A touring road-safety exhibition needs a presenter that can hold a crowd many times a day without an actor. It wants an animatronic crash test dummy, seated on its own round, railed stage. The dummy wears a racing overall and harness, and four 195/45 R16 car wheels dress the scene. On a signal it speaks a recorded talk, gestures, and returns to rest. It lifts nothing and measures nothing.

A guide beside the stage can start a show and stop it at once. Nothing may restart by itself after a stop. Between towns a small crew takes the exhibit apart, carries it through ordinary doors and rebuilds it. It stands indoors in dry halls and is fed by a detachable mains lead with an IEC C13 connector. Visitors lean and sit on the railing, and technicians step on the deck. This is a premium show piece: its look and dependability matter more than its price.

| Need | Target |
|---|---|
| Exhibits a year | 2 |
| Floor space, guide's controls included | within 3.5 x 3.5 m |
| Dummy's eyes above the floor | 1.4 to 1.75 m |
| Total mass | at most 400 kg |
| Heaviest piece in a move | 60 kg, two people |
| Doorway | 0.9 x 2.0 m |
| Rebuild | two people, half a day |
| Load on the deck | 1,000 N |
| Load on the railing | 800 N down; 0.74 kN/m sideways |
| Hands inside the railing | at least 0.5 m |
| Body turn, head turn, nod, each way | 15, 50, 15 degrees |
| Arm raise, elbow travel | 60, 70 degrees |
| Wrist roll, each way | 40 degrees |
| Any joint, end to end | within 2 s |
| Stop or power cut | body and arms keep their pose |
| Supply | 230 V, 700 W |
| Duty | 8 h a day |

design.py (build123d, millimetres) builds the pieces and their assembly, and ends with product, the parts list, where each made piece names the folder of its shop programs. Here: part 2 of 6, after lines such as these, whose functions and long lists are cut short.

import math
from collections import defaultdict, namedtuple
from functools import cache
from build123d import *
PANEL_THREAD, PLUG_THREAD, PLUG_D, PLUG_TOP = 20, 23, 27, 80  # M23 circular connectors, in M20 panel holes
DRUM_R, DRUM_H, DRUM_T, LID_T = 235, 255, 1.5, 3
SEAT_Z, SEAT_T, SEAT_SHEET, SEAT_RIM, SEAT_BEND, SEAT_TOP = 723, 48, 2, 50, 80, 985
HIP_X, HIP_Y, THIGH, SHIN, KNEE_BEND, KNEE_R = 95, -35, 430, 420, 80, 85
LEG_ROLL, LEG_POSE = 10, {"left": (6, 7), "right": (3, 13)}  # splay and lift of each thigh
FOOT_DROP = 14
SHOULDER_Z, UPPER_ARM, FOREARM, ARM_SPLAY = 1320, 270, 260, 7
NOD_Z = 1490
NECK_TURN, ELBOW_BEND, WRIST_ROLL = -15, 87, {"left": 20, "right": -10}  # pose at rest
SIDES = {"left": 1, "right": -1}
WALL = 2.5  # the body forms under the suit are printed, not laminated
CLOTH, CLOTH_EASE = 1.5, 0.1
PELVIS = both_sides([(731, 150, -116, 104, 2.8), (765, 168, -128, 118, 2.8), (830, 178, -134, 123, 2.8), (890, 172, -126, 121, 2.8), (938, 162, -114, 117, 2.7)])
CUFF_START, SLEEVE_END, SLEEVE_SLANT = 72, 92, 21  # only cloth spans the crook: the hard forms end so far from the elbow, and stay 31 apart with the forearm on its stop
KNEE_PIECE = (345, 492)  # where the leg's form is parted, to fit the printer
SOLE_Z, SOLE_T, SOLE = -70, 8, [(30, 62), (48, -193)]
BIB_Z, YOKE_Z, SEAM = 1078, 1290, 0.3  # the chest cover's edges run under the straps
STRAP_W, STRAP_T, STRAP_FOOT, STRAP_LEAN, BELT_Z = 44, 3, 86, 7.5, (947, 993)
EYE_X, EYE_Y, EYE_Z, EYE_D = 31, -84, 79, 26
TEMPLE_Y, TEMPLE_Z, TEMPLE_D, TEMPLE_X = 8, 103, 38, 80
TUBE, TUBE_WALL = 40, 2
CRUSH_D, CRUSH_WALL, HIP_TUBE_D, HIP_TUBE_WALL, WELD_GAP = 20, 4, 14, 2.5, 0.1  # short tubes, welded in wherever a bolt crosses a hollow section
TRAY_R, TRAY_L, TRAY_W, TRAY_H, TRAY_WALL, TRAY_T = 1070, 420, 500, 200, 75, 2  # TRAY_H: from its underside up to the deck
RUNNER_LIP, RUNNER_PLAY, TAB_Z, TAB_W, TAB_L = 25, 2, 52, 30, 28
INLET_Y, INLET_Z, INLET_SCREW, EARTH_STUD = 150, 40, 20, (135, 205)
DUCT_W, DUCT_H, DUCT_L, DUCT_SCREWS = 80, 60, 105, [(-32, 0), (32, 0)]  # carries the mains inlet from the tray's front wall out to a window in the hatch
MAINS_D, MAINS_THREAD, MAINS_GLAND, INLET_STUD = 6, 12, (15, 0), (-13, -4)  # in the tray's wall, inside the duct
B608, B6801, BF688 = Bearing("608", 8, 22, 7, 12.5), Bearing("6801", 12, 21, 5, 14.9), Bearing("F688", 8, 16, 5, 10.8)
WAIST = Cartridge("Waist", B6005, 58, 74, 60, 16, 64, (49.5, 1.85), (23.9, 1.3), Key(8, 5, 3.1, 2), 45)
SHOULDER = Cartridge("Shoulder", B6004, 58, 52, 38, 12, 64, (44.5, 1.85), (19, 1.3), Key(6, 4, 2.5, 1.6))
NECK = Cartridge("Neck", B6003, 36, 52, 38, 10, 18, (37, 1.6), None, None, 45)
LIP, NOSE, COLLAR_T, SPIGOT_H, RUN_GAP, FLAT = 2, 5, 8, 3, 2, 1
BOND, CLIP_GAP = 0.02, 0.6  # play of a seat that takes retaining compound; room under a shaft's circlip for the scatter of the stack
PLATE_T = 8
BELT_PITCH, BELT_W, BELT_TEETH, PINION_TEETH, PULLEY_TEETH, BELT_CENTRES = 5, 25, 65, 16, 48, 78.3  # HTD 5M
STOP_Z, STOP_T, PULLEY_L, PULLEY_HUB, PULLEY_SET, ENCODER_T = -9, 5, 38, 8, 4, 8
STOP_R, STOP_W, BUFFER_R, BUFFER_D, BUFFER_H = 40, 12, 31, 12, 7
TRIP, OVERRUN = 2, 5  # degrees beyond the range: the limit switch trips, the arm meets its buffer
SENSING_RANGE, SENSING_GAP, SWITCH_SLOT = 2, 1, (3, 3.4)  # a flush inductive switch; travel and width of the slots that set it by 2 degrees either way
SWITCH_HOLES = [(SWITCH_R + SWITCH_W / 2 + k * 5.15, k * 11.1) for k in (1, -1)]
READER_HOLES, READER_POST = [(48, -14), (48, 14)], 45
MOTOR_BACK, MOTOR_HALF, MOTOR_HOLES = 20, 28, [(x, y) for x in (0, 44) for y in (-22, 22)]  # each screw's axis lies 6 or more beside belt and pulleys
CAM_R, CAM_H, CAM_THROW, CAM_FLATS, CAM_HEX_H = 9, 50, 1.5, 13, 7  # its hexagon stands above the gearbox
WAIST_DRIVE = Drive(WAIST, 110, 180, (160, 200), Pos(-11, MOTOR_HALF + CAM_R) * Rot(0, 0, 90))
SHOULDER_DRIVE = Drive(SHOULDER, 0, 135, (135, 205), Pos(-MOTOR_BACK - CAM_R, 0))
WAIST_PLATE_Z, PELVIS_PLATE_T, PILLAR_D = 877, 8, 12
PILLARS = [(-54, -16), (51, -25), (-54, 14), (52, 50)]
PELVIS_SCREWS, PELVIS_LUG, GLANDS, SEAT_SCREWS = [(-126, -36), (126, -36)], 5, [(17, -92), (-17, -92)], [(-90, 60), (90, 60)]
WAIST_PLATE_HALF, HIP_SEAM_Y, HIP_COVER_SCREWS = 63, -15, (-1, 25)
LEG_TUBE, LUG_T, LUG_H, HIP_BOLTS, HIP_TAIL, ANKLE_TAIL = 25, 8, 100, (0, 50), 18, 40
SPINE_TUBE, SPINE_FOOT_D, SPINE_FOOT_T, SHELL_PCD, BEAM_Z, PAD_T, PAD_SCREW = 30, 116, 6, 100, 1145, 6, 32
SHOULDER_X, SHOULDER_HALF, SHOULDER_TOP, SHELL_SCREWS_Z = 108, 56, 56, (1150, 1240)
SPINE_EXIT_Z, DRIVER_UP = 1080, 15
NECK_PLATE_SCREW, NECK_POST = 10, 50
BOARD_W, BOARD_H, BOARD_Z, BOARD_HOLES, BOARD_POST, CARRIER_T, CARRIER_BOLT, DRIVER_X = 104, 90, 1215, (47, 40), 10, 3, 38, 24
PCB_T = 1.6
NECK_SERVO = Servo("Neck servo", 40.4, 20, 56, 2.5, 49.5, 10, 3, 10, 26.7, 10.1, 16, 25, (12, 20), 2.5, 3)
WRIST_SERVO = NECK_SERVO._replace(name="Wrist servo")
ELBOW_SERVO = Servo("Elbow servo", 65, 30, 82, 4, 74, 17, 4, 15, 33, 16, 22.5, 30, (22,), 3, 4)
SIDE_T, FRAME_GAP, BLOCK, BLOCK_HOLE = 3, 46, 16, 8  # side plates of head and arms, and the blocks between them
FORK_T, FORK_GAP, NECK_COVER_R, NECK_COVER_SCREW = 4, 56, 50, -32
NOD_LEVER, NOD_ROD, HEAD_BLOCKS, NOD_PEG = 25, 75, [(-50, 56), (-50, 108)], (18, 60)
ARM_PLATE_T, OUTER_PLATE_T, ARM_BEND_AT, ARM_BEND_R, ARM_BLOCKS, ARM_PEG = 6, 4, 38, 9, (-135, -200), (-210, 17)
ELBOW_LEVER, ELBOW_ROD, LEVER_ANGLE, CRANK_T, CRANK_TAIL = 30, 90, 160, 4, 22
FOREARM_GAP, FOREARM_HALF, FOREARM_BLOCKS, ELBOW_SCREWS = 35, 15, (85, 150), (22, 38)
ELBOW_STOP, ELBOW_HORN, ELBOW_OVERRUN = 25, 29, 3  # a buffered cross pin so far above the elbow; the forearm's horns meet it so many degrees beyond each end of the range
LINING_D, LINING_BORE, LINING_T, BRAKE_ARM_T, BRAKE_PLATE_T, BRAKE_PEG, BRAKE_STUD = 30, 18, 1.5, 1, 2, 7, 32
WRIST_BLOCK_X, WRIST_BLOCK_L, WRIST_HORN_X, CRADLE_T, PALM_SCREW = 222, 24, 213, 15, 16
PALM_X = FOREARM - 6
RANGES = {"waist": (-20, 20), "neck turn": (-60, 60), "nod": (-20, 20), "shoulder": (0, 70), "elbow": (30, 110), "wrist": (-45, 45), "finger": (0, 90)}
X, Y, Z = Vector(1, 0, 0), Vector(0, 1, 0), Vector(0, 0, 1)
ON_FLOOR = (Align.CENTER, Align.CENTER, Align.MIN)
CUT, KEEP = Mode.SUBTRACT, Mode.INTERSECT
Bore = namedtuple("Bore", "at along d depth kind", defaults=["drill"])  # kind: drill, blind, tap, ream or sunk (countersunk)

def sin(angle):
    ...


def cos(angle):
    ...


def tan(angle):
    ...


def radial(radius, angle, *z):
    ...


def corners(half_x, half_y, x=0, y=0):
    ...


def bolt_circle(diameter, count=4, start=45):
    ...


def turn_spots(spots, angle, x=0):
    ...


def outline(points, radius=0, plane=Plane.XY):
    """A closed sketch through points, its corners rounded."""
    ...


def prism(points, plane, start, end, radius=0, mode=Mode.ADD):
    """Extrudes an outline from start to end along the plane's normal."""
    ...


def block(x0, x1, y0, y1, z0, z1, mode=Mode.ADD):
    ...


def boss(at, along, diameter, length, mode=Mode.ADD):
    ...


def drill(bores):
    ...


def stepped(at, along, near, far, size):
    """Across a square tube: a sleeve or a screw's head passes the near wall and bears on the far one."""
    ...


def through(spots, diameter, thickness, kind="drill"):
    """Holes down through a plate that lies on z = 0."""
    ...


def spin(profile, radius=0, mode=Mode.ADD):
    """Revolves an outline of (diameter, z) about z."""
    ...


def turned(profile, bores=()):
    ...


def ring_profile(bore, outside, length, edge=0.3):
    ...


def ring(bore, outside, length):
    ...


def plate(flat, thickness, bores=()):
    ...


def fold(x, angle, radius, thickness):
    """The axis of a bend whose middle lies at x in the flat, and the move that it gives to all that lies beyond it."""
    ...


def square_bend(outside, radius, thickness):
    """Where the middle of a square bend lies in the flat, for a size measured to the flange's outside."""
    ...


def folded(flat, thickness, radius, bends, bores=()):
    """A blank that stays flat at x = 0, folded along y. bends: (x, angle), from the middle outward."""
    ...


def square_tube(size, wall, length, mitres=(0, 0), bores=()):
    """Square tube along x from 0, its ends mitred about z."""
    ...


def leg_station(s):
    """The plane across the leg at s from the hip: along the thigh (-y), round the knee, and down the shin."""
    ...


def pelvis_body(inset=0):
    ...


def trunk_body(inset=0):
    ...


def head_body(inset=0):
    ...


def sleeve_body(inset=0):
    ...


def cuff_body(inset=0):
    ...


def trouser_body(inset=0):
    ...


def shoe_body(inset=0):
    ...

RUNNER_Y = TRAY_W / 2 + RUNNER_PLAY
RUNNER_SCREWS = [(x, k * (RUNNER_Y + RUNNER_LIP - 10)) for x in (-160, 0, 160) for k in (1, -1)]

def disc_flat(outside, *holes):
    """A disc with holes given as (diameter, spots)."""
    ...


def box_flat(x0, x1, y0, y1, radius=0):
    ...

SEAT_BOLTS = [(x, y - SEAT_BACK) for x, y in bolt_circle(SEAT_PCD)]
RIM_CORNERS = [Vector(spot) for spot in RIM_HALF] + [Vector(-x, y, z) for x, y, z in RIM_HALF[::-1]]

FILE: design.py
def make_seat_rim():
    with BuildPart() as rim:
        with BuildLine() as edge:
            FilletPolyline(*RIM_CORNERS, radius=SEAT_BEND)
        with BuildSketch(Plane(RIM_CORNERS[0], z_dir=RIM_CORNERS[1] - RIM_CORNERS[0])):
            Circle(SEAT_RIM / 2)
            Circle(SEAT_RIM / 2 - TUBE_WALL, mode=CUT)
        sweep(path=edge.wire())
    return rim.part


def make_seat_spacer():
    """Takes a seat bolt's pull from the pan down to the column's flange"""
    return ring(CRUSH_D - 2 * CRUSH_WALL, CRUSH_D, SEAT_T - SEAT_SHEET)


# ================================================================ control tray
Unit = namedtuple("Unit", "length width height screw holes screw_in", defaults=[4])
BIG_SUPPLY, LOGIC_SUPPLY = Unit(215, 115, 30, 4, corners(75, 25)), Unit(159, 97, 30, 3, corners(39, 32), 2)
CONTROLLER, AMPLIFIER, DRIVER = Unit(130, 85, 32, 3, [(-50, 0), (50, 0)]), Unit(90, 60, 28, 3, [(-35, 0), (35, 0)]), Unit(60, 40, 20, 3, [(-22, 0), (22, 0)])
TRAY_UNITS = {"Motor supply": (BIG_SUPPLY, -85, 185), "Servo supply": (BIG_SUPPLY, -85, 62), "Logic supply": (LOGIC_SUPPLY, -57, -52),
              "Show controller": (CONTROLLER, -120, -155), "Amplifier": (AMPLIFIER, 5, -140), "Motor driver": (DRIVER, 20, -215)}
DIN_X, DIN_Y, DIN_L, DIN_SCREW = 135, -40, 380, 182
WAY_Z, GLAND_WAYS, BUSH_WAYS = 52, {"Loom": -225, "Signal": -185}, {"stage": -145, "lectern": -110}  # through the rear wall
TRAY_BEND = square_bend(TRAY_L / 2, TRAY_T, TRAY_T)
TRAY_BENDS = [(TRAY_BEND, 90), (-TRAY_BEND, 90)]
TAB_SCREW = TAB_L - 12
TAB_BEND = square_bend(TRAY_L / 2 - TRAY_T, TRAY_T, TRAY_T)
RUNNER_BENDS = [(square_bend(TRAY_H - TAB_Z, TRAY_T, TRAY_T), 90), (-square_bend(TAB_Z + TRAY_T, TRAY_T, TRAY_T), -90)]


def beyond(bend, outside):
    """Where a size on a flange of the tray or a runner lies in the flat."""
    return bend + math.copysign(square_bend(outside, TRAY_T, TRAY_T), bend)


def tray_flat():
    """A drawer; the ears of its front wall are screwed to the runners."""
    with BuildSketch() as flat:
        RectangleRounded(2 * beyond(TRAY_BEND, TRAY_WALL), TRAY_W, 4)
        with Locations((beyond(TRAY_BEND, TAB_Z), 0)):
            RectangleRounded(TAB_W, 2 * (RUNNER_Y + TAB_L), 4)
            SlotOverall(110, 26, rotation=90, mode=CUT)  # hand hold
            with GridLocations(1, 2 * (RUNNER_Y + TAB_SCREW), 1, 2):
                Circle(5 / 2, mode=CUT)
        for unit, x, y in TRAY_UNITS.values():
            with Locations(*[(x + u, y + v) for u, v in unit.holes]):
                Circle((unit.screw + 0.5) / 2, mode=CUT)
        with Locations((DIN_X, DIN_Y - DIN_SCREW), (DIN_X, DIN_Y + DIN_SCREW)):
            Circle(4.5 / 2, mode=CUT)
        with Locations(EARTH_STUD):
            Circle(5.5 / 2, mode=CUT)
        for diameter, spots in ((6.6, DUCT_SCREWS), (MAINS_THREAD + 0.4, [MAINS_GLAND]), (5.5, [INLET_STUD])):
            with Locations(*[(beyond(TRAY_BEND, INLET_Z + v), INLET_Y + u) for u, v in spots]):
                Circle(diameter / 2, mode=CUT)
        for ways, diameter in ((GLAND_WAYS, PANEL_THREAD + 0.4), (BUSH_WAYS, 18)):
            with Locations(*[(beyond(-TRAY_BEND, WAY_Z), y) for y in ways.values()]):
                Circle(diameter / 2, mode=CUT)
    return flat.sketch


def make_tray():
    return folded(tray_flat(), TRAY_T, TRAY_T, TRAY_BENDS)


def make_inlet_duct():
    """Shuts in the inlet's live tabs."""
    with BuildPart() as duct:
        with BuildSketch():
            RectangleRounded(DUCT_W, DUCT_H, 1.5 * TUBE_WALL)
            RectangleRounded(DUCT_W - 2 * TUBE_WALL, DUCT_H - 2 * TUBE_WALL, 0.5 * TUBE_WALL, mode=CUT)
        extrude(amount=DUCT_L)
    return duct.part


def inlet_plate_flat():
    with BuildSketch() as flat:
        RectangleRounded(DUCT_W, DUCT_H, 1.5 * TUBE_WALL)
        RectangleRounded(47.5, 27.5, 2, mode=CUT)  # IEC 60320 C14 inlet with switch and fuse
        for diameter, spots in ((6.6, DUCT_SCREWS), (3.4, [(0, -INLET_SCREW), (0, INLET_SCREW)])):
            with Locations(*spots):
                Circle(diameter / 2, mode=CUT)
    return flat.sketch


def make_inlet_plate():
    return plate(inlet_plate_flat(), LID_T)


def runner_web_flat():
    """x runs up from the tabs, y along the runner."""
    half = TAB_BEND - 8
    with BuildSketch() as flat:
        add(box_flat(beyond(RUNNER_BENDS[1][0], RUNNER_LIP), beyond(RUNNER_BENDS[0][0], RUNNER_LIP), -half, half, 4))
        with Locations(*[(beyond(RUNNER_BENDS[0][0], y - RUNNER_Y), x) for x, y in RUNNER_SCREWS if y > 0]):
            Circle(5.5 / 2, mode=CUT)
        with Locations((72, 92), (72, -92)):  # air ways
            RectangleRounded(90, 130, 15, mode=CUT)
    return flat.sketch


def runner_tabs_flat():
    with BuildSketch() as flat:
        RectangleRounded(2 * beyond(TAB_BEND, TAB_L), TAB_W, 4)
        with GridLocations(2 * beyond(TAB_BEND, TAB_SCREW), 1, 2, 1):
            Circle(CLINCH_D / 2, mode=CUT)
    return flat.sketch


def make_runner():
    """Hangs from the deck; the tray slides on its ledge. With a tab at each end it serves either side."""
    with BuildPart() as runner:
        add(folded(runner_web_flat(), TRAY_T, TRAY_T, RUNNER_BENDS))
        add(folded(runner_tabs_flat(), TRAY_T, TRAY_T, [(TAB_BEND, 90), (-TAB_BEND, 90)]), rotation=(0, 0, 90))
    return runner.part


# ================================================================ bearing cartridges and belt drives
# z = 0 is the face of the plate that the housing stands on; +x points to the motor.
def shaft_face(c):
    return c.height + RUN_GAP + COLLAR_T


def pilot(c):
    return c.hollow + 8


def housing_screws(c):
    return bolt_circle(c.bearing.outside + 22, start=0)


def housing_profile(c):
    seat, (groove, wide), top = c.bearing.outside, c.bore_groove, c.height - NOSE
    return [(seat - 5, -SPIGOT_H), (seat + 1, -SPIGOT_H), (seat + 2, 0.5 - SPIGOT_H), (seat + 2, 0), (seat + 34, 0), (seat + 34, COLLAR_T), (seat + 10, COLLAR_T),
            (seat + 10, c.height - 0.5), (seat + 9, c.height), (seat + 1, c.height), (seat, c.height - 0.5), (seat, top + wide), (groove, top + wide), (groove, top),
            (seat, top), (seat, LIP), (seat - 5, LIP)]


def housing_bores(c):
    return through(housing_screws(c), 5.5, COLLAR_T)


def shaft_profile(c):
    journal, face, shoulder = c.bearing.bore - BOND, shaft_face(c), c.bearing.bore + 5
    clip = STOP_Z - STOP_T - PULLEY_L - ENCODER_T - CLIP_GAP
    groove = [(journal, clip - c.shaft_groove[1]), (c.shaft_groove[0], clip - c.shaft_groove[1]), (c.shaft_groove[0], clip), (journal, clip)] if c.shaft_groove else []
    return [(c.hollow, -c.tail), (journal - 1.6, -c.tail), (journal, 0.8 - c.tail), *groove, (journal, c.height - NOSE), (shoulder, c.height - NOSE), (shoulder, face - COLLAR_T),
            (c.flange, face - COLLAR_T), (c.flange, face), (pilot(c), face), (pilot(c), face + SPIGOT_H - 0.5), (pilot(c) - 1, face + SPIGOT_H), (c.hollow, face + SPIGOT_H)]


def shaft_bores(c):
    return [Bore((x, y, shaft_face(c)), -Z, 5, COLLAR_T, "tap") for x, y in bolt_circle(c.pcd, start=c.first_hole)]


KEY_L = 36
KEY_Z = STOP_Z - KEY_L / 2  # the key runs through the stop arm and the pulley


def keyseat_flat(c):
    with BuildSketch() as flat:
        SlotCenterToCenter(KEY_L, c.key.width)
    return flat.sketch


def shaft(c):
    with BuildPart() as piece:
        spin(shaft_profile(c))
        if c.key:
            extrude(Plane((c.bearing.bore / 2, 0, KEY_Z), x_dir=Z, z_dir=X) * keyseat_flat(c), amount=c.key.in_shaft, dir=-X, mode=CUT)
        else:
            block(c.bearing.bore / 2 - FLAT, 20, -20, 20, -c.tail, -PLATE_T, CUT)  # flat for the coupling's set screw
        drill(shaft_bores(c))
    return piece.part


def spacer_profile(c):
    return ring_profile(c.bearing.outside - 5, c.bearing.outside - 0.2, c.height - NOSE - LIP - 2 * c.bearing.width)


def bush_profile(c):
    return ring_profile(c.bearing.bore + 0.1, c.bearing.bore + 6, LIP - STOP_Z)


def stop_arm_flat(c):
    radius = c.bearing.bore / 2
    with BuildSketch() as flat:
        Circle(radius + 7)
        add(box_flat(0, 2 * STOP_R, -STOP_W / 2, STOP_W / 2))
        Circle(STOP_R, mode=KEEP)
        fillet(flat.vertices().group_by(Axis.X)[0], 3)
        Circle(radius + 0.15, mode=CUT)
        add(box_flat(0, radius + c.key.in_hub + 0.1, -c.key.width / 2 - 0.1, c.key.width / 2 + 0.1), mode=CUT)
    return flat.sketch


def make_waist_housing():
    return turned(housing_profile(WAIST), housing_bores(WAIST))


def make_shoulder_housing():
    return turned(housing_profile(SHOULDER), housing_bores(SHOULDER))


def make_neck_housing():
    return turned(housing_profile(NECK), housing_bores(NECK))


def make_waist_shaft():
    return shaft(WAIST)


def make_shoulder_shaft():
    return shaft(SHOULDER)


def make_neck_shaft():
    return shaft(NECK)


def make_waist_spacer():
    return turned(spacer_profile(WAIST))


def make_shoulder_spacer():
    return turned(spacer_profile(SHOULDER))


def make_neck_spacer():
    return turned(spacer_profile(NECK))


def make_waist_bush():
    return turned(bush_profile(WAIST))


def make_shoulder_bush():
    return turned(bush_profile(SHOULDER))


def make_waist_stop_arm():
    return plate(stop_arm_flat(WAIST), STOP_T)


def make_shoulder_stop_arm():
    return plate(stop_arm_flat(SHOULDER), STOP_T)


CAM_BORES = through([(0, CAM_THROW)], 5.2, CAM_H)


def cam_hexagon():
    return outline(bolt_circle(CAM_FLATS / cos(30), 6, 30))


def make_tension_cam():
    """Turned with a spanner that swings over gearbox and housing flange, it pushes the motor along its slots; locked by its bolt, it backs the motor against the belt's pull."""
    with BuildPart() as cam:
        Cylinder(CAM_R, CAM_H - CAM_HEX_H, align=ON_FLOOR)
        extrude(cam_hexagon(), amount=CAM_H, dir=Z)
        drill(CAM_BORES)
    return cam.part


def buffer_spots(drive):
    clear = OVERRUN + math.degrees(math.asin((STOP_W + BUFFER_D) / 2 / BUFFER_R))
    return [radial(BUFFER_R, drive.sweep[0] - clear), radial(BUFFER_R, drive.sweep[1] + clear)]


def switch_angles(drive):
    """A switch trips when the arm's leading corner comes within range of the middle of its face.
    That distance is 3.3 at the end of the travel, 1.6 times the range, and 1 on the buffer."""
    lead = TRIP + math.degrees(math.asin(STOP_W / 2 / STOP_R) + math.sqrt(SENSING_RANGE ** 2 - SENSING_GAP ** 2) / STOP_R)
    return drive.sweep[0] - lead, drive.sweep[1] + lead


def switch_slots(drive, hands=(1,)):
    """Each runs along its own x, parallel to the switch's face."""
    return [Rot(0, 0, angle) * Pos(x, -hand * y) * Rot(0, 0, 90) for angle in switch_angles(drive) for x, y in SWITCH_HOLES for hand in hands]


def drive_plate(flat, bores, slots):
    with BuildPart() as piece:
        extrude(flat, amount=PLATE_T, dir=Z)
        with BuildSketch():
            with Locations(*slots):
                SlotCenterToCenter(*SWITCH_SLOT)
        extrude(amount=PLATE_T, mode=CUT)
        drill(bores)
    return piece.part


def drive_flat(drive, rim, radius):
    with BuildSketch() as flat:
        add(outline(rim, radius))
        Circle(drive.cartridge.bearing.outside / 2 + 1.15, mode=CUT)
        with Locations((BELT_CENTRES, 0)):
            SlotCenterToCenter(4, 20, mode=CUT)
        with Locations(*turn_spots(MOTOR_HOLES, drive.motor_turn, BELT_CENTRES)):  # slots to tension the belt
            SlotCenterToCenter(4, 5.8, mode=CUT)
    return flat.sketch


def drive_bores(drive):
    cam = turn_spots([tuple((drive.cam * Pos(0, CAM_THROW)).position)[:2]], drive.motor_turn, BELT_CENTRES)
    return [*through(housing_screws(drive.cartridge) + cam, 5, PLATE_T, "tap"), *through(buffer_spots(drive), 6, PLATE_T, "tap"), *through(turn_spots(READER_HOLES, -90), 3, PLATE_T, "tap")]


WAIST_SLOTS, SHOULDER_SLOTS = switch_slots(WAIST_DRIVE), switch_slots(SHOULDER_DRIVE, (1, -1))
WAIST_PLATE_BORES = [*drive_bores(WAIST_DRIVE), *through(turn_spots(PILLARS, -90), 6.6, PLATE_T),
                     *(Bore((y, k * WAIST_PLATE_HALF, PLATE_T / 2), -k * Y, 4, 10, "tap") for y in HIP_COVER_SCREWS for k in (1, -1))]
SHOULDER_PLATE_BORES = [*drive_bores(SHOULDER_DRIVE), *through([(SHOULDER_Z - BEAM_Z, k * PAD_SCREW) for k in (1, -1)], 6.6, PLATE_T),
                        *(Bore((SHOULDER_Z - z, k * SHOULDER_HALF, PLATE_T / 2), -k * Y, 4, 10, "tap") for z in SHELL_SCREWS_Z for k in (1, -1)),
                        *(Bore((-SHOULDER_TOP, k * NECK_PLATE_SCREW, PLATE_T / 2), X, 4, 10, "tap") for k in (1, -1))]


def waist_plate_flat():
    half = WAIST_PLATE_HALF
    return drive_flat(WAIST_DRIVE, [(-60, -36), (-36, -half), (62, -half), (113, -16), (113, 22), (92, half), (-36, half), (-60, 36)], 10)


def make_waist_plate():
    return drive_plate(waist_plate_flat(), WAIST_PLATE_BORES, WAIST_SLOTS)


def shoulder_plate_flat():
    foot = SHOULDER_Z - BEAM_Z + 17
    with BuildSketch() as flat:
        add(drive_flat(SHOULDER_DRIVE, [(-SHOULDER_TOP, -36), (-36, -SHOULDER_HALF), (foot, -SHOULDER_HALF), (foot, SHOULDER_HALF), (-36, SHOULDER_HALF), (-SHOULDER_TOP, 36)], 8))
        with Locations((146, 0)):
            RectangleRounded(20, 84, 8, mode=CUT)
    return flat.sketch


def make_shoulder_plate():
    return drive_plate(shoulder_plate_flat(), SHOULDER_PLATE_BORES, SHOULDER_SLOTS)


# ================================================================ pelvis and leg frames
PILLAR_L = WAIST_PLATE_Z - PLATE_T - SEAT_Z - PELVIS_PLATE_T
PILLAR_BORES = [Bore((0, 0, PILLAR_L), -Z, 6, 14, "tap")]
PELVIS_PLATE_BORES = [b for d, spots in ((4, PELVIS_SCREWS), (6, SEAT_SCREWS), (8, SEAT_BOLTS)) for b in through(spots, d, PELVIS_PLATE_T, "tap")]
THIGH_TUBE = (LEG_TUBE, TUBE_WALL, THIGH + HIP_TAIL, (0, -KNEE_BEND / 2), [Bore((HIP_TAIL + s, 0, LEG_TUBE / 2), -Z, HIP_TUBE_D + WELD_GAP, LEG_TUBE) for s in HIP_BOLTS])
SHIN_TUBE = (LEG_TUBE, TUBE_WALL, SHIN + ANKLE_TAIL, (KNEE_BEND / 2, 0), [])


def pelvis_plate_flat():
    with BuildSketch() as flat:
        add(outline([(-65, -176), (65, -176), (150, -70), (150, 60), (105, 98), (-105, 98), (-150, 60), (-150, -70)], 20))
        with Locations(*GLANDS):
            Circle(PANEL_THREAD / 2 + 0.2, mode=CUT)
        with Locations((0, 25)):
            RectangleRounded(66, 100, 15, mode=CUT)
    return flat.sketch


def make_pelvis_plate():
    return plate(pelvis_plate_flat(), PELVIS_PLATE_T, PELVIS_PLATE_BORES)


def make_pillar():
    with BuildPart() as pillar:
        Cylinder(PILLAR_D / 2, PILLAR_L, align=ON_FLOOR)
        drill(PILLAR_BORES)
    return pillar.part


def hip_lug_flat(side):
    """x runs forward from the hip, y up."""
    with BuildSketch() as flat:
        add(outline([(2, -LUG_H), (58, -LUG_H), (66, -10), (66, 28), (30, 28), (-16, 14), (-16, -14)]))
        fillet(flat.vertices().filter_by_position(Axis.Y, -20, 40), 8)
    return flat.sketch


def hip_lug_bores(side):
    """The second hole gives the thigh its lift."""
    return through([radial(s, LEG_POSE[side][1]) for s in HIP_BOLTS], 8, LUG_T, "tap")


def make_left_hip_lug():
    return plate(hip_lug_flat("left"), LUG_T, hip_lug_bores("left"))


def make_right_hip_lug():
    return plate(hip_lug_flat("right"), LUG_T, hip_lug_bores("right"))


def make_hip_tube():
    return ring(HIP_TUBE_D - 2 * HIP_TUBE_WALL, HIP_TUBE_D, LEG_TUBE)


def make_thigh_tube():
    return square_tube(*THIGH_TUBE)


def make_shin_tube():
    return square_tube(*SHIN_TUBE)


# ================================================================ trunk frame
SPINE_Z = WAIST_PLATE_Z + shaft_face(WAIST)
BEAM_HALF = SHOULDER_X - PLATE_T - PAD_T
NECK_Z = SHOULDER_Z + SHOULDER_TOP + PLATE_T
SPINE = (SPINE_TUBE, TUBE_WALL, BEAM_Z - SPINE_TUBE / 2 - SPINE_Z - SPINE_FOOT_T, (0, 0), [Bore((SPINE_EXIT_Z - SPINE_Z - SPINE_FOOT_T, 0, SPINE_TUBE / 2), -Z, 18, SPINE_TUBE)])
BEAM = (SPINE_TUBE, TUBE_WALL, 2 * BEAM_HALF, (0, 0), [b for k in (1, -1) for b in stepped((BEAM_HALF + k * CARRIER_BOLT, -SPINE_TUBE / 2, 0), Y, 8.5, 5.5, SPINE_TUBE)])
SPINE_FOOT_BORES = through(bolt_circle(SHELL_PCD), 4, SPINE_FOOT_T, "tap") + through(bolt_circle(WAIST.pcd), 5.5, SPINE_FOOT_T)
BEAM_PAD_BORES = through([(0, PAD_SCREW), (0, -PAD_SCREW)], 6, PAD_T, "tap")
BOARD_SCREWS = corners(*BOARD_HOLES)
DRIVER_SCREWS = [(k * DRIVER_X, DRIVER_UP + u) for k in (1, -1) for u, _ in DRIVER.holes]
CARRIER_BORES = through(BOARD_SCREWS, 3, CARRIER_T, "tap")
NECK_POSTS = corners(18, 20)
NECK_PLATE_SCREWS = corners(SHOULDER_X - PLATE_T / 2, NECK_PLATE_SCREW)
NECK_PLATE_BORES = [*through(housing_screws(NECK), 5, PLATE_T, "tap"), *through(NECK_POSTS, 4, PLATE_T, "tap"), *through(NECK_PLATE_SCREWS, 4.5, PLATE_T)]


def make_spine():
    return square_tube(*SPINE)


def make_shoulder_beam():
    return square_tube(*BEAM)


def spine_foot_flat():
    return disc_flat(SPINE_FOOT_D, (pilot(WAIST) + 0.3, [(0, 0)]))


def make_spine_foot():
    return plate(spine_foot_flat(), SPINE_FOOT_T, SPINE_FOOT_BORES)


def beam_pad_flat():
    return box_flat(-20, 20, -43, 43, 5)


def make_beam_pad():
    return plate(beam_pad_flat(), PAD_T, BEAM_PAD_BORES)


def board_carrier_flat():
    with BuildSketch() as flat:
        add(box_flat(-BOARD_W / 2 - 2, BOARD_W / 2 + 2, BEAM_Z - BOARD_Z - 12, BOARD_H / 2 + 2, 5))
        with Locations(*DRIVER_SCREWS):
            Circle(3.4 / 2, mode=CUT)
        with Locations((CARRIER_BOLT, BEAM_Z - BOARD_Z), (-CARRIER_BOLT, BEAM_Z - BOARD_Z)):
            Circle(5.5 / 2, mode=CUT)
    return flat.sketch


def make_board_carrier():
    return plate(board_carrier_flat(), CARRIER_T, CARRIER_BORES)


def make_servo_board():
    return plate(box_flat(-BOARD_W / 2, BOARD_W / 2, -BOARD_H / 2, BOARD_H / 2), PCB_T, through(BOARD_SCREWS, 3.2, PCB_T))


def neck_plate_flat():
    with BuildSketch() as flat:
        end = SHOULDER_X + 3
        add(outline([(-end, -18), (-25, -38), (25, -38), (end, -18), (end, 18), (25, 38), (-25, 38), (-end, 18)], 5))
        Circle(NECK.bearing.outside / 2 + 1.15, mode=CUT)
    return flat.sketch


def make_neck_plate():
    return plate(neck_plate_flat(), PLATE_T, NECK_PLATE_BORES)


# ================================================================ neck and head frame
def ear_holes(s):
    """In the servo's own coordinates: the output at the origin, the case's longer end at -x."""
    return corners(s.pitch_x / 2, s.pitch_y / 2, s.axis - s.length / 2)


def servo_window(s):
    """The notch between the ear's screws passes the lead and its grommet as the case goes in."""
    notch = [(s.axis, 3.2), (s.axis + 1, 3.2), (s.axis + 2.4, s.lead / 2 + 0.3), (s.axis + s.lead + 3, s.lead / 2 + 0.3)]
    with BuildSketch() as flat:
        add(box_flat(s.axis - s.length - 0.25, s.axis + 0.25, -s.width / 2 - 0.25, s.width / 2 + 0.25, 0.5))
        add(outline([(x, -y) for x, y in notch] + notch[::-1]))
    return flat.sketch


def horn_holes(s, circle=-1):
    return bolt_circle(s.horn_pcd[circle], 2, 90)


COUPLING_D, COUPLING_FLOOR, COUPLING_SET, COUPLING_WINDOW = 27, 4, -13, -27
COUPLING_Z = NECK_SERVO.horn - PLATE_T - NECK_POST
COUPLING_PROFILE = [(0, COUPLING_Z), (COUPLING_D - 1, COUPLING_Z), (COUPLING_D, COUPLING_Z + 0.5), (COUPLING_D, -0.5), (22, LIP), (18, LIP), (17.02, LIP - 0.5),
                    (17.02, COUPLING_Z + COUPLING_FLOOR), (0, COUPLING_Z + COUPLING_FLOOR)]
COUPLING_BORES = [Bore((COUPLING_D / 2, 0, COUPLING_SET), -X, 4, 6, "tap"), Bore((COUPLING_D / 2, 0, COUPLING_WINDOW), -X, 11, 10),
                  *(Bore((x, y, COUPLING_Z), Z, 2.7, COUPLING_FLOOR) for x, y in horn_holes(NECK_SERVO, 0))]
NECK_SERVO_TURN = -90  # it lies fore and aft, between the shoulder shafts' cable ways
SERVO_PLATE_BORES = through(turn_spots(ear_holes(NECK_SERVO), NECK_SERVO_TURN), 3, SIDE_T, "tap")
FORK_H = NOD_Z - NECK_Z - shaft_face(NECK)
FORK_HALF = FORK_GAP / 2 + FORK_T
FORK_R = 5
FORK_BENDS = [(way * square_bend(FORK_HALF, FORK_R, FORK_T), 90) for way in (1, -1)]
FORK_BORES = [Bore((FORK_HALF, 0, FORK_H), -X, BF688.outside + BOND, 2 * FORK_HALF, "ream"), Bore((FORK_HALF, NOD_LEVER, FORK_H), -X, 5.2, 2 * FORK_HALF),
              *(Bore((k * FORK_HALF, 0, FORK_H + NECK_COVER_SCREW), -k * X, 4, FORK_T, "tap") for k in (1, -1))]
CLINCH_D = 5.4
HEAD_PLATE_BORES = [*through([(x, y + NOD_ROD) for x, y in ear_holes(NECK_SERVO)], 3, SIDE_T, "tap"), *through([(TEMPLE_Y, TEMPLE_Z)], CLINCH_D, SIDE_T), *through([NOD_PEG], 4.2, SIDE_T)]
NOD_CRANK_BORES = through([(NOD_LEVER, 0)], 5.1, SIDE_T) + through(horn_holes(NECK_SERVO), 2.7, SIDE_T)


def make_neck_coupling():
    return turned(COUPLING_PROFILE, COUPLING_BORES)


def neck_servo_plate_flat():
    with BuildSketch() as flat:
        add(box_flat(-24, 24, -27, 42, 5))
        add(Rot(0, 0, NECK_SERVO_TURN) * servo_window(NECK_SERVO), mode=CUT)
        with Locations(*NECK_POSTS):
            Circle(4.5 / 2, mode=CUT)
    return flat.sketch


def make_neck_servo_plate():
    return plate(neck_servo_plate_flat(), SIDE_T, SERVO_PLATE_BORES)


def neck_fork_flat():
    axis = FORK_BENDS[0][0] + square_bend(FORK_H, FORK_R, FORK_T)
    half = [(axis - 25, -22), (axis + 13, -13), (axis + 13, 14), (axis + 6, NOD_LEVER + 7), (axis - 9, NOD_LEVER + 7), (axis - 25, 22)]
    return outline(half + [(-x, y) for x, y in half[::-1]], 5)


def neck_fork_blank():
    with BuildSketch() as flat:
        add(neck_fork_flat())
        Circle(pilot(NECK) / 2 + 0.15, mode=CUT)
        with Locations(*bolt_circle(NECK.pcd)):
            Circle(5.5 / 2, mode=CUT)
    return flat.sketch


def make_neck_fork():
    return folded(neck_fork_blank(), FORK_T, FORK_R, FORK_BENDS, FORK_BORES)


def head_plate_flat():
    """x runs backward from the nod axis, y up."""
    with BuildSketch() as flat:
        add(outline([(-13, -13), (13, -13), (13, 25), (26, 52), (26, 118), (-60, 118), (-60, 46), (-13, 26)], 9))
        Circle(4.1, mode=CUT)
        add(Pos(0, NOD_ROD) * servo_window(NECK_SERVO), mode=CUT)
        with Locations(*HEAD_BLOCKS):
            Circle(5.5 / 2, mode=CUT)
    return flat.sketch


def make_head_plate():
    return plate(head_plate_flat(), SIDE_T, HEAD_PLATE_BORES)


def crank_flat(servo, lever, tail=0):
    with BuildSketch() as flat:
        Circle(servo.horn_d / 2 + 1)
        with Locations(((lever - tail) / 2, 0)):
            SlotCenterToCenter(lever + tail, 14)
        Circle(3.5, mode=CUT)
    return flat.sketch


def make_nod_crank():
    return plate(crank_flat(NECK_SERVO, NOD_LEVER), SIDE_T, NOD_CRANK_BORES)


def block_bores(length, thread, cross=None):
    """A square bar along z, tapped at both ends; the cross hole takes a cover's screw."""
    ends = [Bore((0, 0, k * length / 2), -k * Z, thread, 1.6 * thread, "tap") for k in (1, -1)]
    return ends + ([] if cross is None else [Bore((0, BLOCK / 2, cross), -Y, 4.5, BLOCK)])


FRAME_BLOCK, FOREARM_BLOCK, NOD_BLOCK = (FRAME_GAP, 5, BLOCK_HOLE), (FOREARM_GAP, 5, 0), (FRAME_GAP, 8)


def square_block(length, *holes):
    with BuildPart() as bar:
        Box(BLOCK, BLOCK, length)
        drill(block_bores(length, *holes))
    return bar.part


def make_frame_block():
    return square_block(*FRAME_BLOCK)


def make_forearm_block():
    return square_block(*FOREARM_BLOCK)


def make_nod_block():
    return square_block(*NOD_BLOCK)


# ================================================================ arm frames
# x runs down the limb and z outward; on the left arm +y is the back of the limb.
ELBOW_AT = fold(ARM_BEND_AT, ARM_SPLAY, ARM_BEND_R, ARM_PLATE_T)[1] * Pos(UPPER_ARM, 0, ARM_PLATE_T + FRAME_GAP / 2)  # from the shoulder's flange
ELBOW_SERVO_AT = Pos(-ELBOW_ROD, 0) * Rot(0, 0, 180)

INNER_ARM_BORES = [Bore((ELBOW_AT * Pos(x, y, -FRAME_GAP / 2)).position, -Plane(ELBOW_AT).z_dir, d, ARM_PLATE_T, kind)
                   for x, y, d, kind in ((0, 0, 4.2, "drill"), (-ELBOW_STOP, 0, 4.2, "drill"), (-ELBOW_ROD, 0, BF688.outside + BOND, "ream"), *((ARM_PEG[0], k * ARM_PEG[1], 4, "tap") for k in (1, -1)))]
OUTER_ARM_BORES = through(turn_spots(ear_holes(ELBOW_SERVO), 180, -ELBOW_ROD), 4, OUTER_PLATE_T, "tap")
ELBOW_CRANK_BORES = [*through([(ELBOW_LEVER, 0)], 6.1, CRANK_T), *through([(-CRANK_TAIL, 0)], 4, CRANK_T, "tap"), *through(horn_holes(ELBOW_SERVO), 3.2, CRANK_T)]
JOURNAL_T, JOURNAL_D = 2, 10
JOURNAL_L = FRAME_GAP - ELBOW_SERVO.horn - CRANK_T + BF688.width - 1
JOURNAL_NECK = JOURNAL_L - BF688.width - 0.5
JOURNAL_PROFILE = [(0, 0), (ELBOW_SERVO.horn_d, 0), (ELBOW_SERVO.horn_d, JOURNAL_T), (JOURNAL_D, JOURNAL_T), (JOURNAL_D, JOURNAL_NECK), (BF688.bore - BOND, JOURNAL_NECK),
                   (BF688.bore - BOND, JOURNAL_L - 0.5), (BF688.bore - 1, JOURNAL_L), (0, JOURNAL_L)]
JOURNAL_BORES = [Bore((x, y, 0), Z, 3.2, JOURNAL_T) for x, y in horn_holes(ELBOW_SERVO)]
ELBOW_BLOCK_BORES = [Bore((x, 0, z), way, 4, 9, "tap") for x in ELBOW_SCREWS for z, way in ((0, Z), (FOREARM_GAP, -Z))]
ELBOW_PIN_PROFILE = ring_profile(0, B608.bore - BOND, FRAME_GAP)
ELBOW_PIN_BORES = [Bore((0, 0, 0), Z, 4, 10, "tap"), Bore((0, 0, FRAME_GAP), -Z, 4, 10, "tap")]
ELBOW_SPACER_PROFILE = ring_profile(18, B608.outside - 0.2, FOREARM_GAP - 2 * B608.width)
ELBOW_BUSH_PROFILE = ring_profile(8.1, 12, (FRAME_GAP - FOREARM_GAP) / 2)
CRADLE_X = WRIST_HORN_X - WRIST_SERVO.horn
CRADLE_SCREWS, WRIST_SCREWS = [(CRADLE_X - CRADLE_T / 2, y) for y in (-8, 8)], [(WRIST_BLOCK_X + WRIST_BLOCK_L / 2, y) for y in (-10, 10)]
WRIST_BLOCK_BORES = [Bore((k * FOREARM_GAP / 2, y, WRIST_BLOCK_L / 2), -k * X, 4, 6, "tap") for k in (1, -1) for _, y in WRIST_SCREWS]
WRIST_LIP_D = 17
WRIST_SPACER_PROFILE = ring_profile(17.5, B6801.outside - 0.2, WRIST_BLOCK_L - LIP - 2 * B6801.width)
WRIST_SHAFT_L, WRIST_SHOULDER = PALM_X + 28 - WRIST_HORN_X, WRIST_BLOCK_X - WRIST_HORN_X
WRIST_SHAFT_PROFILE = [(0, 0), (26, 0), (26, 3), (14.5, 3), (14.5, WRIST_SHOULDER), (B6801.bore - BOND, WRIST_SHOULDER), (B6801.bore - BOND, WRIST_SHAFT_L - 0.8), (10.4, WRIST_SHAFT_L), (0, WRIST_SHAFT_L)]
WRIST_SHAFT_BORES = [*(Bore((x, y, 0), Z, 2.7, 3) for x, y in horn_holes(WRIST_SERVO)), Bore((6, 0, PALM_X + PALM_SCREW - WRIST_HORN_X), -X, 4, 12, "tap")]


def inner_arm_plate_flat():
    half = [(-30, 30), (ARM_BEND_AT + 34, 30), (UPPER_ARM - 120, 21), (UPPER_ARM - 45, 15), (UPPER_ARM + 15, 15)]
    with BuildSketch() as flat:
        add(outline([(x, -y) for x, y in half] + half[::-1]))
        fillet(flat.vertices().group_by(Axis.X)[0], 29)
        fillet(flat.vertices().group_by(Axis.X)[-1], 14)
        Circle(pilot(SHOULDER) / 2 + 0.15, mode=CUT)
        with Locations(*bolt_circle(SHOULDER.pcd), *[(UPPER_ARM + x, 0) for x in ARM_BLOCKS]):
            Circle(5.5 / 2, mode=CUT)
    return flat.sketch


def make_inner_arm_plate():
    return folded(inner_arm_plate_flat(), ARM_PLATE_T, ARM_BEND_R, [(ARM_BEND_AT, ARM_SPLAY)], INNER_ARM_BORES)


def outer_arm_plate_flat():
    half = [(ARM_BLOCKS[1] - 12, 13), (-115, 22), (-42, 22), (-28, 15), (15, 15)]
    with BuildSketch() as flat:
        add(outline([(x, -y) for x, y in half] + half[::-1], 12))
        add(ELBOW_SERVO_AT * servo_window(ELBOW_SERVO), mode=CUT)
        with Locations((0, 0), (-ELBOW_STOP, 0)):
            Circle(2.1, mode=CUT)
        with Locations(*[(x, 0) for x in ARM_BLOCKS]):
            Circle(5.5 / 2, mode=CUT)
    return flat.sketch


def make_outer_arm_plate():
    return plate(outer_arm_plate_flat(), OUTER_PLATE_T, OUTER_ARM_BORES)


def make_elbow_crank():
    return plate(crank_flat(ELBOW_SERVO, ELBOW_LEVER, CRANK_TAIL), CRANK_T, ELBOW_CRANK_BORES)


def make_crank_journal():
    return turned(JOURNAL_PROFILE, JOURNAL_BORES)


def forearm_plate_flat():
    clear, (opened, closed) = math.degrees(math.asin(BUFFER_D / 2 / ELBOW_STOP)) + ELBOW_OVERRUN, RANGES["elbow"]
    heel, toe = 180 + opened - clear, 180 + closed + clear
    with BuildSketch() as flat:
        add(box_flat(0, WRIST_BLOCK_X + WRIST_BLOCK_L, -FOREARM_HALF - 1, FOREARM_HALF + 1))
        Circle(FOREARM_HALF + 1)
        with Locations(radial(ELBOW_LEVER / 2, LEVER_ANGLE)):
            SlotCenterToCenter(ELBOW_LEVER, 18, rotation=LEVER_ANGLE)
        add(outline([(0, 0), radial(ELBOW_LEVER + 5, LEVER_ANGLE + 10), radial(ELBOW_HORN, heel)], 2))
        add(outline([(0, 0), radial(ELBOW_HORN, toe), (2 * ELBOW_HORN, 0)], 2))
        Circle(9, mode=CUT)
        for diameter, spots in ((6.2, [radial(ELBOW_LEVER, LEVER_ANGLE)]), (5.5, [(x, 0) for x in FOREARM_BLOCKS]), (4.5, [(x, 0) for x in ELBOW_SCREWS] + WRIST_SCREWS), (3.2, CRADLE_SCREWS)):
            with Locations(*spots):
                Circle(diameter / 2, mode=CUT)
        with Locations((sum(FOREARM_BLOCKS) / 2, 0)):
            SlotOverall(44, 14, mode=CUT)
    return flat.sketch


def make_forearm_plate():
    return plate(forearm_plate_flat(), SIDE_T)


# The elbow's drag brake: six disc springs press two linings on the brake arm with 210 N; 2 x 0.35 x 210 N x 12.25 mm = 1.8 N m, set by the lock nut.
# Weight and balance spring differ by 1.25 N m at most in any pose of shoulder and elbow, so the forearm stays where it is without power; the servo drives 3 of its 5 N m.
def brake_arm_flat():
    """Turns with the forearm; thin, so that it finds its place between the linings."""
    with BuildSketch() as flat:
        Circle(LINING_D / 2 + 0.5)
        with Locations((ELBOW_SCREWS[1] / 2, 0)):
            SlotCenterToCenter(ELBOW_SCREWS[1], 14)
        Circle(6, mode=CUT)
        with Locations(*[(x, 0) for x in ELBOW_SCREWS]):
            Circle(2.1, mode=CUT)
    return flat.sketch


def make_brake_arm():
    return plate(brake_arm_flat(), BRAKE_ARM_T)


def brake_plate_flat():
    """Its ear slides on a peg at the stop pin's end, so that springs and nut don't turn."""
    with BuildSketch() as flat:
        Circle(LINING_D / 2)
        with Locations((-ELBOW_STOP / 2, 0)):
            SlotCenterToCenter(ELBOW_STOP, 14)
        Circle(2.1, mode=CUT)
        with Locations((-ELBOW_STOP, 0)):
            Circle(BRAKE_PEG / 2 + 0.15, mode=CUT)
    return flat.sketch


def make_brake_plate():
    return plate(brake_plate_flat(), BRAKE_PLATE_T)


def elbow_block_flat():
    with BuildSketch() as flat:
        add(box_flat(0, ELBOW_SCREWS[1] + 8, -FOREARM_HALF, FOREARM_HALF))
        Circle(FOREARM_HALF)
    return flat.sketch


def make_elbow_block():
    with BuildPart() as piece:
        extrude(elbow_block_flat(), amount=FOREARM_GAP, dir=Z)
        seat = B608.outside
        spin([(0, 0), (seat + 1, 0), (seat, 0.5), (seat, FOREARM_GAP - 0.5), (seat + 1, FOREARM_GAP), (0, FOREARM_GAP)], mode=CUT)
        drill(ELBOW_BLOCK_BORES)
    return piece.part


def make_elbow_pin():
    return turned(ELBOW_PIN_PROFILE, ELBOW_PIN_BORES)


def make_elbow_spacer():
    return turned(ELBOW_SPACER_PROFILE)


def make_elbow_bush():
    return turned(ELBOW_BUSH_PROFILE)


def wrist_block_flat():
    return box_flat(-FOREARM_GAP / 2, FOREARM_GAP / 2, -FOREARM_HALF, FOREARM_HALF, 1)


def make_wrist_block():
    with BuildPart() as piece:
        extrude(wrist_block_flat(), amount=WRIST_BLOCK_L, dir=Z)
        seat = B6801.outside + BOND
        spin([(0, 0), (WRIST_LIP_D, 0), (WRIST_LIP_D, LIP), (seat, LIP), (seat, WRIST_BLOCK_L - 0.5), (seat + 1, WRIST_BLOCK_L), (0, WRIST_BLOCK_L)], mode=CUT)
        drill(WRIST_BLOCK_BORES)
    return piece.part


def make_wrist_spacer():
    return turned(WRIST_SPACER_PROFILE)


def make_wrist_shaft():
    return turned(WRIST_SHAFT_PROFILE, WRIST_SHAFT_BORES)


def make_wrist_cradle():
    half = [(20, FOREARM_GAP / 2), (-28, FOREARM_GAP / 2), (-40, 9)]
    with BuildPart() as cradle:
        prism(half + [(x, -y) for x, y in half[::-1]], Plane.XY, -CRADLE_T, 0, 2)
        extrude(servo_window(WRIST_SERVO), amount=CRADLE_T, dir=-Z, mode=CUT)
        drill([Bore((x, y, 0), -Z, 2.3, CRADLE_T) for x, y in ear_holes(WRIST_SERVO)])
        drill([Bore((y, FOREARM_GAP / 2, -CRADLE_T / 2), -Y, 2.3, FOREARM_GAP) for _, y in CRADLE_SCREWS])
    return cradle.part


# Balance springs, hooked over the necks of their anchors: wire, outside diameter, coils, free length. Lengths count between the anchors
# The elbow's spring, 20 N and 2 N/mm over 21.1 mm, pulls 62 N on a 21.3 arm: 1.3 of the forearm's 2.1 N m at rest. The drag brake holds the difference.
ANCHOR_D, ANCHOR_H, ANCHOR_GROOVE, ANCHOR_NECK, ANCHOR_NECK_D, ANCHOR_STUD = 6, 13, 9.75, 4, 3.5, 8
HOOK_REACH = ANCHOR_D + ANCHOR_NECK_D  # hooks bear behind the necks: inside them, a spring is so much longer than between two anchors
ELBOW_SPRING_FREE, ELBOW_SPRING_TENSION = 96, 20  # as wound, to EN 13906-2: length inside the hooks, and initial tension in N
CRANK_ANGLE = LEVER_ANGLE - ELBOW_BEND
ELBOW_SPRING, NOD_SPRING = (2, 15, 37, ELBOW_SPRING_FREE - HOOK_REACH), (0.9, 10.5, 21, 36)
ELBOW_SPRING_ENDS = [Vector(-ELBOW_ROD, 0) - Vector(radial(CRANK_TAIL, CRANK_ANGLE)), Vector(ARM_PEG[0], -ARM_PEG[1])]
NOD_SPRING_ENDS = [Vector(NOD_PEG), Vector(NOD_LEVER, 0)]
ELBOW_SPRING_L = (ELBOW_SPRING_ENDS[1] - ELBOW_SPRING_ENDS[0]).length - ANCHOR_D
NOD_SPRING_L = (NOD_SPRING_ENDS[1] - NOD_SPRING_ENDS[0]).length - ANCHOR_D / 2 - 4


def make_elbow_spring():
    return ring(ELBOW_SPRING[1] - 2 * ELBOW_SPRING[0], ELBOW_SPRING[1], ELBOW_SPRING_L)


def make_nod_spring():
    return ring(NOD_SPRING[1] - 2 * NOD_SPRING[0], NOD_SPRING[1], NOD_SPRING_L)


# ================================================================ shells, cut from the outer bodies
POST_D, WELL_D, WELL_FLOOR, PILOT_D = 13, 8.6, 4, 3.3  # screw posts
FAR = 400


def posts(places, diameter=POST_D):
    """Rods that run outward from (point, direction); taken out of a shell's room, they become its screw posts."""
    return [Solid.make_cylinder(diameter / 2, FAR / 2, Plane(origin=at, z_dir=way)) for at, way in places]


def wells(places):
    """Screw holes in such posts, counterbored from outside."""
    drill([Bore(Vector(at) + way * WELL_FLOOR, way, WELL_D, FAR / 2) for at, way in places])
    drill([Bore(Vector(at) - way, way, 4.5, WELL_FLOOR + 2) for at, way in places])


def pilots(places):
    drill([Bore(Vector(at) - way, way, PILOT_D, 17) for at, way in places])


def largest(builder):
    return Part([builder.solids().sort_by(SortBy.VOLUME)[-1]])


def hip(side):
    """The hip in the figure's coordinates, before the thigh is lifted; the lug stands on the inner side of the tube."""
    k = SIDES[side]
    lug_face = -k * (LEG_TUBE + LUG_T) / 2 + LUG_T / 2
    height = SEAT_Z + PELVIS_PLATE_T + LUG_H * cos(LEG_ROLL) + lug_face * sin(LEG_ROLL)
    return Pos(k * HIP_X, HIP_Y, height) * Rot(0, 0, LEG_POSE[side][0]) * Rot(0, LEG_ROLL, 0)


def leg(side):
    return hip(side) * Rot(-LEG_POSE[side][1], 0, 0)


def hip_ways(side):
    """For the hip's screws and their driver, in the leg's coordinates; the suit covers them."""
    return [Bore((0, -s, 0), SIDES[side] * X, 16, FAR / 2) for s in HIP_BOLTS]


def pelvis_wall(*inside):
    """Closed above by a flat lid, round the waist shaft: the trunk's floor turns over it and uncovers no opening."""
    top = PELVIS[-1][0]
    add(pelvis_body())
    add(pelvis_body(WALL).cut(Solid.make_box(FAR, FAR, 10, Plane((-FAR / 2, -FAR / 2, top - WALL))), *inside), mode=CUT)
    boss((0, 0, top), -Z, WAIST.flange + 6, 2 * WALL, CUT)


def make_pelvis_shell():
    floor = PELVIS[0][0]
    lugs = [Solid.make_box(60, 24, 5 + PELVIS_LUG, Plane((x + math.copysign(22, x) - 30, y - 12, floor - 5))) for x, y in PELVIS_SCREWS]
    with BuildPart() as shell:
        pelvis_wall(*lugs)
        block(-FAR, FAR, HIP_SEAM_Y - SEAM, FAR, 0, NOD_Z, CUT)
        for side in SIDES:
            extrude(leg(side) * (Plane.XZ.offset(30) * box_flat(-24, 24, -24, 24, 8)), amount=100, dir=-Plane(leg(side)).y_dir, mode=CUT)
            with Locations(leg(side)):
                drill(hip_ways(side))
        drill([Bore((x, y, floor), Z, 4.5, PELVIS_LUG) for x, y in PELVIS_SCREWS])
        drill([Bore((x, y, PELVIS[-1][0]), -Z, WELL_D, 2 * WALL) for x, y in PELVIS_SCREWS])  # for their driver
    return shell.part


def hip_posts(k):
    return [(Vector(k * WAIST_PLATE_HALF, y, WAIST_PLATE_Z - PLATE_T / 2), k * X) for y in HIP_COVER_SCREWS]


@cache
def make_left_hip_cover():
    """Comes off sideways, and opens the waist drive"""
    with BuildPart() as cover:
        pelvis_wall(*posts(hip_posts(1)))
        block(SEAM, FAR, HIP_SEAM_Y + SEAM, FAR, PELVIS[0][0] + 1, NOD_Z, KEEP)
        wells(hip_posts(1))
    return cover.part


def make_right_hip_cover():
    return mirrored(make_left_hip_cover())


def trouser_piece(start, end, bulkheads):
    """The trouser leg between two stations; its bulkheads slide on the frame's tube."""
    slabs = [leg_station(s).location * Solid.make_box(220, 220, 4, Plane((-110, -110, -2))) for s in bulkheads]
    with BuildPart() as shell:
        add(trouser_body())
        add(trouser_body(WALL).cut(*slabs) if slabs else trouser_body(WALL), mode=CUT)
        if start:
            split(bisect_by=leg_station(start))
        if end:
            split(bisect_by=leg_station(end), keep=Keep.BOTTOM)
        for s in bulkheads:
            with Locations(leg_station(s)):
                Box(LEG_TUBE + 0.3, LEG_TUBE + 0.3, 6, mode=CUT)
                with PolarLocations(35, 4, 45):
                    Cylinder(11, 6, mode=CUT)  # lets the powder out
    return shell.part


def thigh_shell(side):
    with BuildPart() as shell:
        add(trouser_piece(None, KNEE_PIECE[0], (160, KNEE_PIECE[0] - 1)))
        add(leg(side).inverse() * pelvis_body(-CLOTH - 0.5), mode=CUT)
        drill(hip_ways(side))
    return largest(shell)


def make_left_thigh_shell():
    return thigh_shell("left")


def make_right_thigh_shell():
    return thigh_shell("right")


def make_knee_shell():
    with BuildPart() as shell:
        add(trouser_piece(*KNEE_PIECE, ()))
        crook = [(-THIGH + 150, 0), (-THIGH, 0), (-THIGH - 150 * cos(KNEE_BEND), -150 * sin(KNEE_BEND)), (-THIGH + 150, -150)]
        prism(crook, Plane.YZ, -LEG_TUBE / 2 - 1, LEG_TUBE / 2 + 1, mode=CUT)  # goes over the frame from the front
    return shell.part


def make_shin_shell():
    """Stands on its upper end, along z."""
    with BuildPart() as shell:
        add(leg_station(KNEE_PIECE[1]).to_local_coords(trouser_piece(KNEE_PIECE[1], None, (KNEE_PIECE[1] + 1, 790))))
    return shell.part


def make_shoe():
    socket, floor = Rot(-FOOT_DROP, 0, 0), Solid.make_box(FAR, 2 * FAR, 20, Plane((-FAR / 2, -FAR, SOLE_Z + WALL - 20)))
    with BuildPart() as shoe:
        add(shoe_body())
        add(shoe_body(WALL).cut(floor, socket * Solid.make_box(32, 32, 120, Plane((-16, -16, -100)))), mode=CUT)
        split(bisect_by=Plane.XY.offset(SOLE_Z))
        with Locations(socket * Pos(0, 0, -ANKLE_TAIL)):
            Box(LEG_TUBE + 0.3, LEG_TUBE + 0.3, 80, align=ON_FLOOR, mode=CUT)
        drill([Bore((0, y, SOLE_Z), Z, 10, 2 * WALL) for y in (-50, -130)])  # lets the powder out
    return shoe.part


def sole_flat():
    with BuildSketch() as flat:
        add(outline(SOLE[::-1] + [(-x, y) for x, y in SOLE]))
        fillet(flat.vertices().group_by(Axis.Y)[0], 42)
        fillet(flat.vertices().group_by(Axis.Y)[-1], 29)
    return flat.sketch


def make_sole():
    return plate(sole_flat(), SOLE_T)


def strap_x(z):
    return STRAP_FOOT + (z - BELT_Z[1]) * tan(STRAP_LEAN)


def bib(grow):
    """The chest cover seen from the front."""
    half = [(strap_x(BIB_Z) + 14 + grow, BIB_Z - grow), (strap_x(YOKE_Z) + 14 + grow, YOKE_Z - grow), (200, YOKE_Z - grow), (200, 1450)]
    return half + [(-x, z) for x, z in half[::-1]]


def trunk_posts(way):
    return [(Vector(k * (SHOULDER_X - PLATE_T / 2), way * SHOULDER_HALF, z), way * Y) for k in (1, -1) for z in SHELL_SCREWS_Z]


@cache
def trunk_shell():
    floor = Solid.make_box(FAR, FAR, 10, Plane((-FAR / 2, -FAR / 2, SPINE_Z - 10)))
    with BuildPart() as shell:
        add(trunk_body())
        add(trunk_body(WALL).cut(floor, *posts(trunk_posts(1) + trunk_posts(-1))), mode=CUT)
        boss((-FAR / 2, 0, SHOULDER_Z), X, SHOULDER.bearing.outside + 12, FAR, CUT)
    return shell.part


def make_waist_shell():
    with BuildPart() as shell:
        add(trunk_shell())
        block(-FAR, FAR, -SEAM, FAR, BIB_Z - SEAM, 1450, CUT)
        prism(bib(SEAM), Plane.XZ, -10, FAR, mode=CUT)
        drill([Bore((0, 0, SPINE_Z), -Z, WAIST.flange + 4, 5), *(Bore((x, y, SPINE_Z), -Z, 4.5, 5) for x, y in bolt_circle(SHELL_PCD))])
    return shell.part


def make_chest_cover():
    with BuildPart() as shell:
        add(trunk_shell())
        prism(bib(-SEAM), Plane.XZ, SEAM, FAR, mode=KEEP)
        wells(trunk_posts(-1))
    return shell.part


def make_back_shell():
    with BuildPart() as shell:
        add(trunk_shell())
        block(-FAR, FAR, SEAM, FAR, BIB_Z + SEAM, 1450, KEEP)
        wells(trunk_posts(1))
        with BuildSketch(Plane.XZ):  # vents for the drivers
            with Locations(*[(x, z) for x in (-35, 35) for z in (1262, 1274, 1286)]):
                SlotOverall(50, 5)
        extrude(amount=-FAR, mode=CUT)
    return shell.part


def make_neck_cover():
    outside, inside, foot = 2 * NECK_COVER_R, 2 * (NECK_COVER_R - WALL), -FORK_H - 7
    with BuildPart() as cover:
        spin([(inside, foot), (outside, foot), (outside, 6), (outside - 5, 16), (inside - 5, 16), (inside, 6)])
        boss((FORK_HALF, 0, NECK_COVER_SCREW), X, POST_D, NECK_COVER_R - FORK_HALF - 1)
        split(bisect_by=Plane.YZ.offset(SEAM))
        wells([((FORK_HALF, 0, NECK_COVER_SCREW), X)])
    return cover.part


FACE_POSTS = [(Vector(-BLOCK_HOLE, y - BLOCK / 2, z), -Y) for y, z in HEAD_BLOCKS]
SKULL_POSTS = [(Vector(k * (FRAME_GAP / 2 + SIDE_T), TEMPLE_Y, TEMPLE_Z), k * X) for k in (1, -1)]
MASK_Y = -16  # the seam over the crown


def make_face_mask():
    sockets = [(Vector(k * EYE_X, EYE_Y - 2, EYE_Z), -Y) for k in (1, -1)]
    with BuildPart() as face:
        add(head_body())
        add(head_body(WALL).cut(*posts(FACE_POSTS, 10), *posts(sockets, EYE_D + 4)), mode=CUT)
        prism([(MASK_Y, 220), (MASK_Y, 45), (-24, 10), (-48, -16), (-92, -56), (-180, -56), (-180, 220)], Plane.YZ, -FAR, FAR, 20, KEEP)
        drill([Bore(at - way, way, EYE_D - 5, 40) for at, way in sockets])
        drill([Bore(at - way, way, EYE_D + 0.2, 9) for at, way in sockets])
        pilots(FACE_POSTS)
    return face.part


def make_skull():
    with BuildPart() as skull:
        add(head_body())
        for k in (1, -1):
            boss((k * TEMPLE_X, TEMPLE_Y, TEMPLE_Z), -k * X, TEMPLE_D, 12)
        add(head_body(WALL).cut(*posts(SKULL_POSTS)), mode=CUT)
        prism([(MASK_Y + 2 * SEAM, 220), (MASK_Y + 2 * SEAM, 50), (25, 50), (75, 28), (150, 28), (150, 220)], Plane.YZ, -FAR, FAR, 8, KEEP)
        wells(SKULL_POSTS)
    return skull.part


def make_temple_cap():
    """The target disc; stuck on with tape, it hides the skull's screw."""
    return turned([(0, -5), (WELL_D - 1.5, -5), (WELL_D - 0.4, -4), (WELL_D - 0.4, 0), (TEMPLE_D, 0), (TEMPLE_D, 1.5), (TEMPLE_D - 5, 3), (0, 3)])


LEFT_ARM = Location(Plane((SHOULDER_X + shaft_face(SHOULDER), 0, 0), x_dir=-Z, z_dir=X))  # the sleeves' origin lies between the shoulders


def sleeve_posts(way):
    return [((LEFT_ARM * ELBOW_AT * Pos(x, way * BLOCK / 2, BLOCK_HOLE)).position, way * Y) for x in ARM_BLOCKS]


def armhole():
    boss((LEFT_ARM.position.X + 4, 0, 0), -X, SHOULDER.flange + 4, 30, CUT)


@cache
def sleeve_half(way):
    crook = [(0, 0), radial(200, 40), (200, -200), (-SLEEVE_END - 200 * tan(SLEEVE_SLANT), -200), (-SLEEVE_END, 0)]
    with BuildPart() as shell:
        add(sleeve_body())
        add(sleeve_body(WALL).cut(*posts(sleeve_posts(way))), mode=CUT)
        block(0, FAR, way * SEAM, way * FAR, -FAR, FAR, KEEP)
        armhole()
        prism(crook, Plane(LEFT_ARM * ELBOW_AT), -100, 100, mode=CUT)
        (wells if way > 0 else pilots)(sleeve_posts(way))
    return shell.part


def mirrored(part):
    with BuildPart() as piece:
        mirror(part, Plane.YZ)
    return piece.part


def make_left_sleeve_front():
    return sleeve_half(-1)


def make_left_sleeve_back():
    return sleeve_half(1)


def make_right_sleeve_front():
    return mirrored(sleeve_half(-1))


def make_right_sleeve_back():
    return mirrored(sleeve_half(1))


def cuff_posts(way):
    return [(Vector(0, way * BLOCK / 2, s), way * Y) for s in FOREARM_BLOCKS]


def cuff_half(way):
    """z runs from the elbow to the wrist, +y is the underside."""
    with BuildPart() as shell:
        add(cuff_body())
        add(cuff_body(WALL).cut(*posts(cuff_posts(way))), mode=CUT)
        block(-FAR, FAR, way * SEAM, way * FAR, CUFF_START, FAR, KEEP)
        (wells if way > 0 else pilots)(cuff_posts(way))
    return shell.part


def make_forearm_top_shell():
    return cuff_half(-1)


def make_forearm_bottom_shell():
    return cuff_half(1)
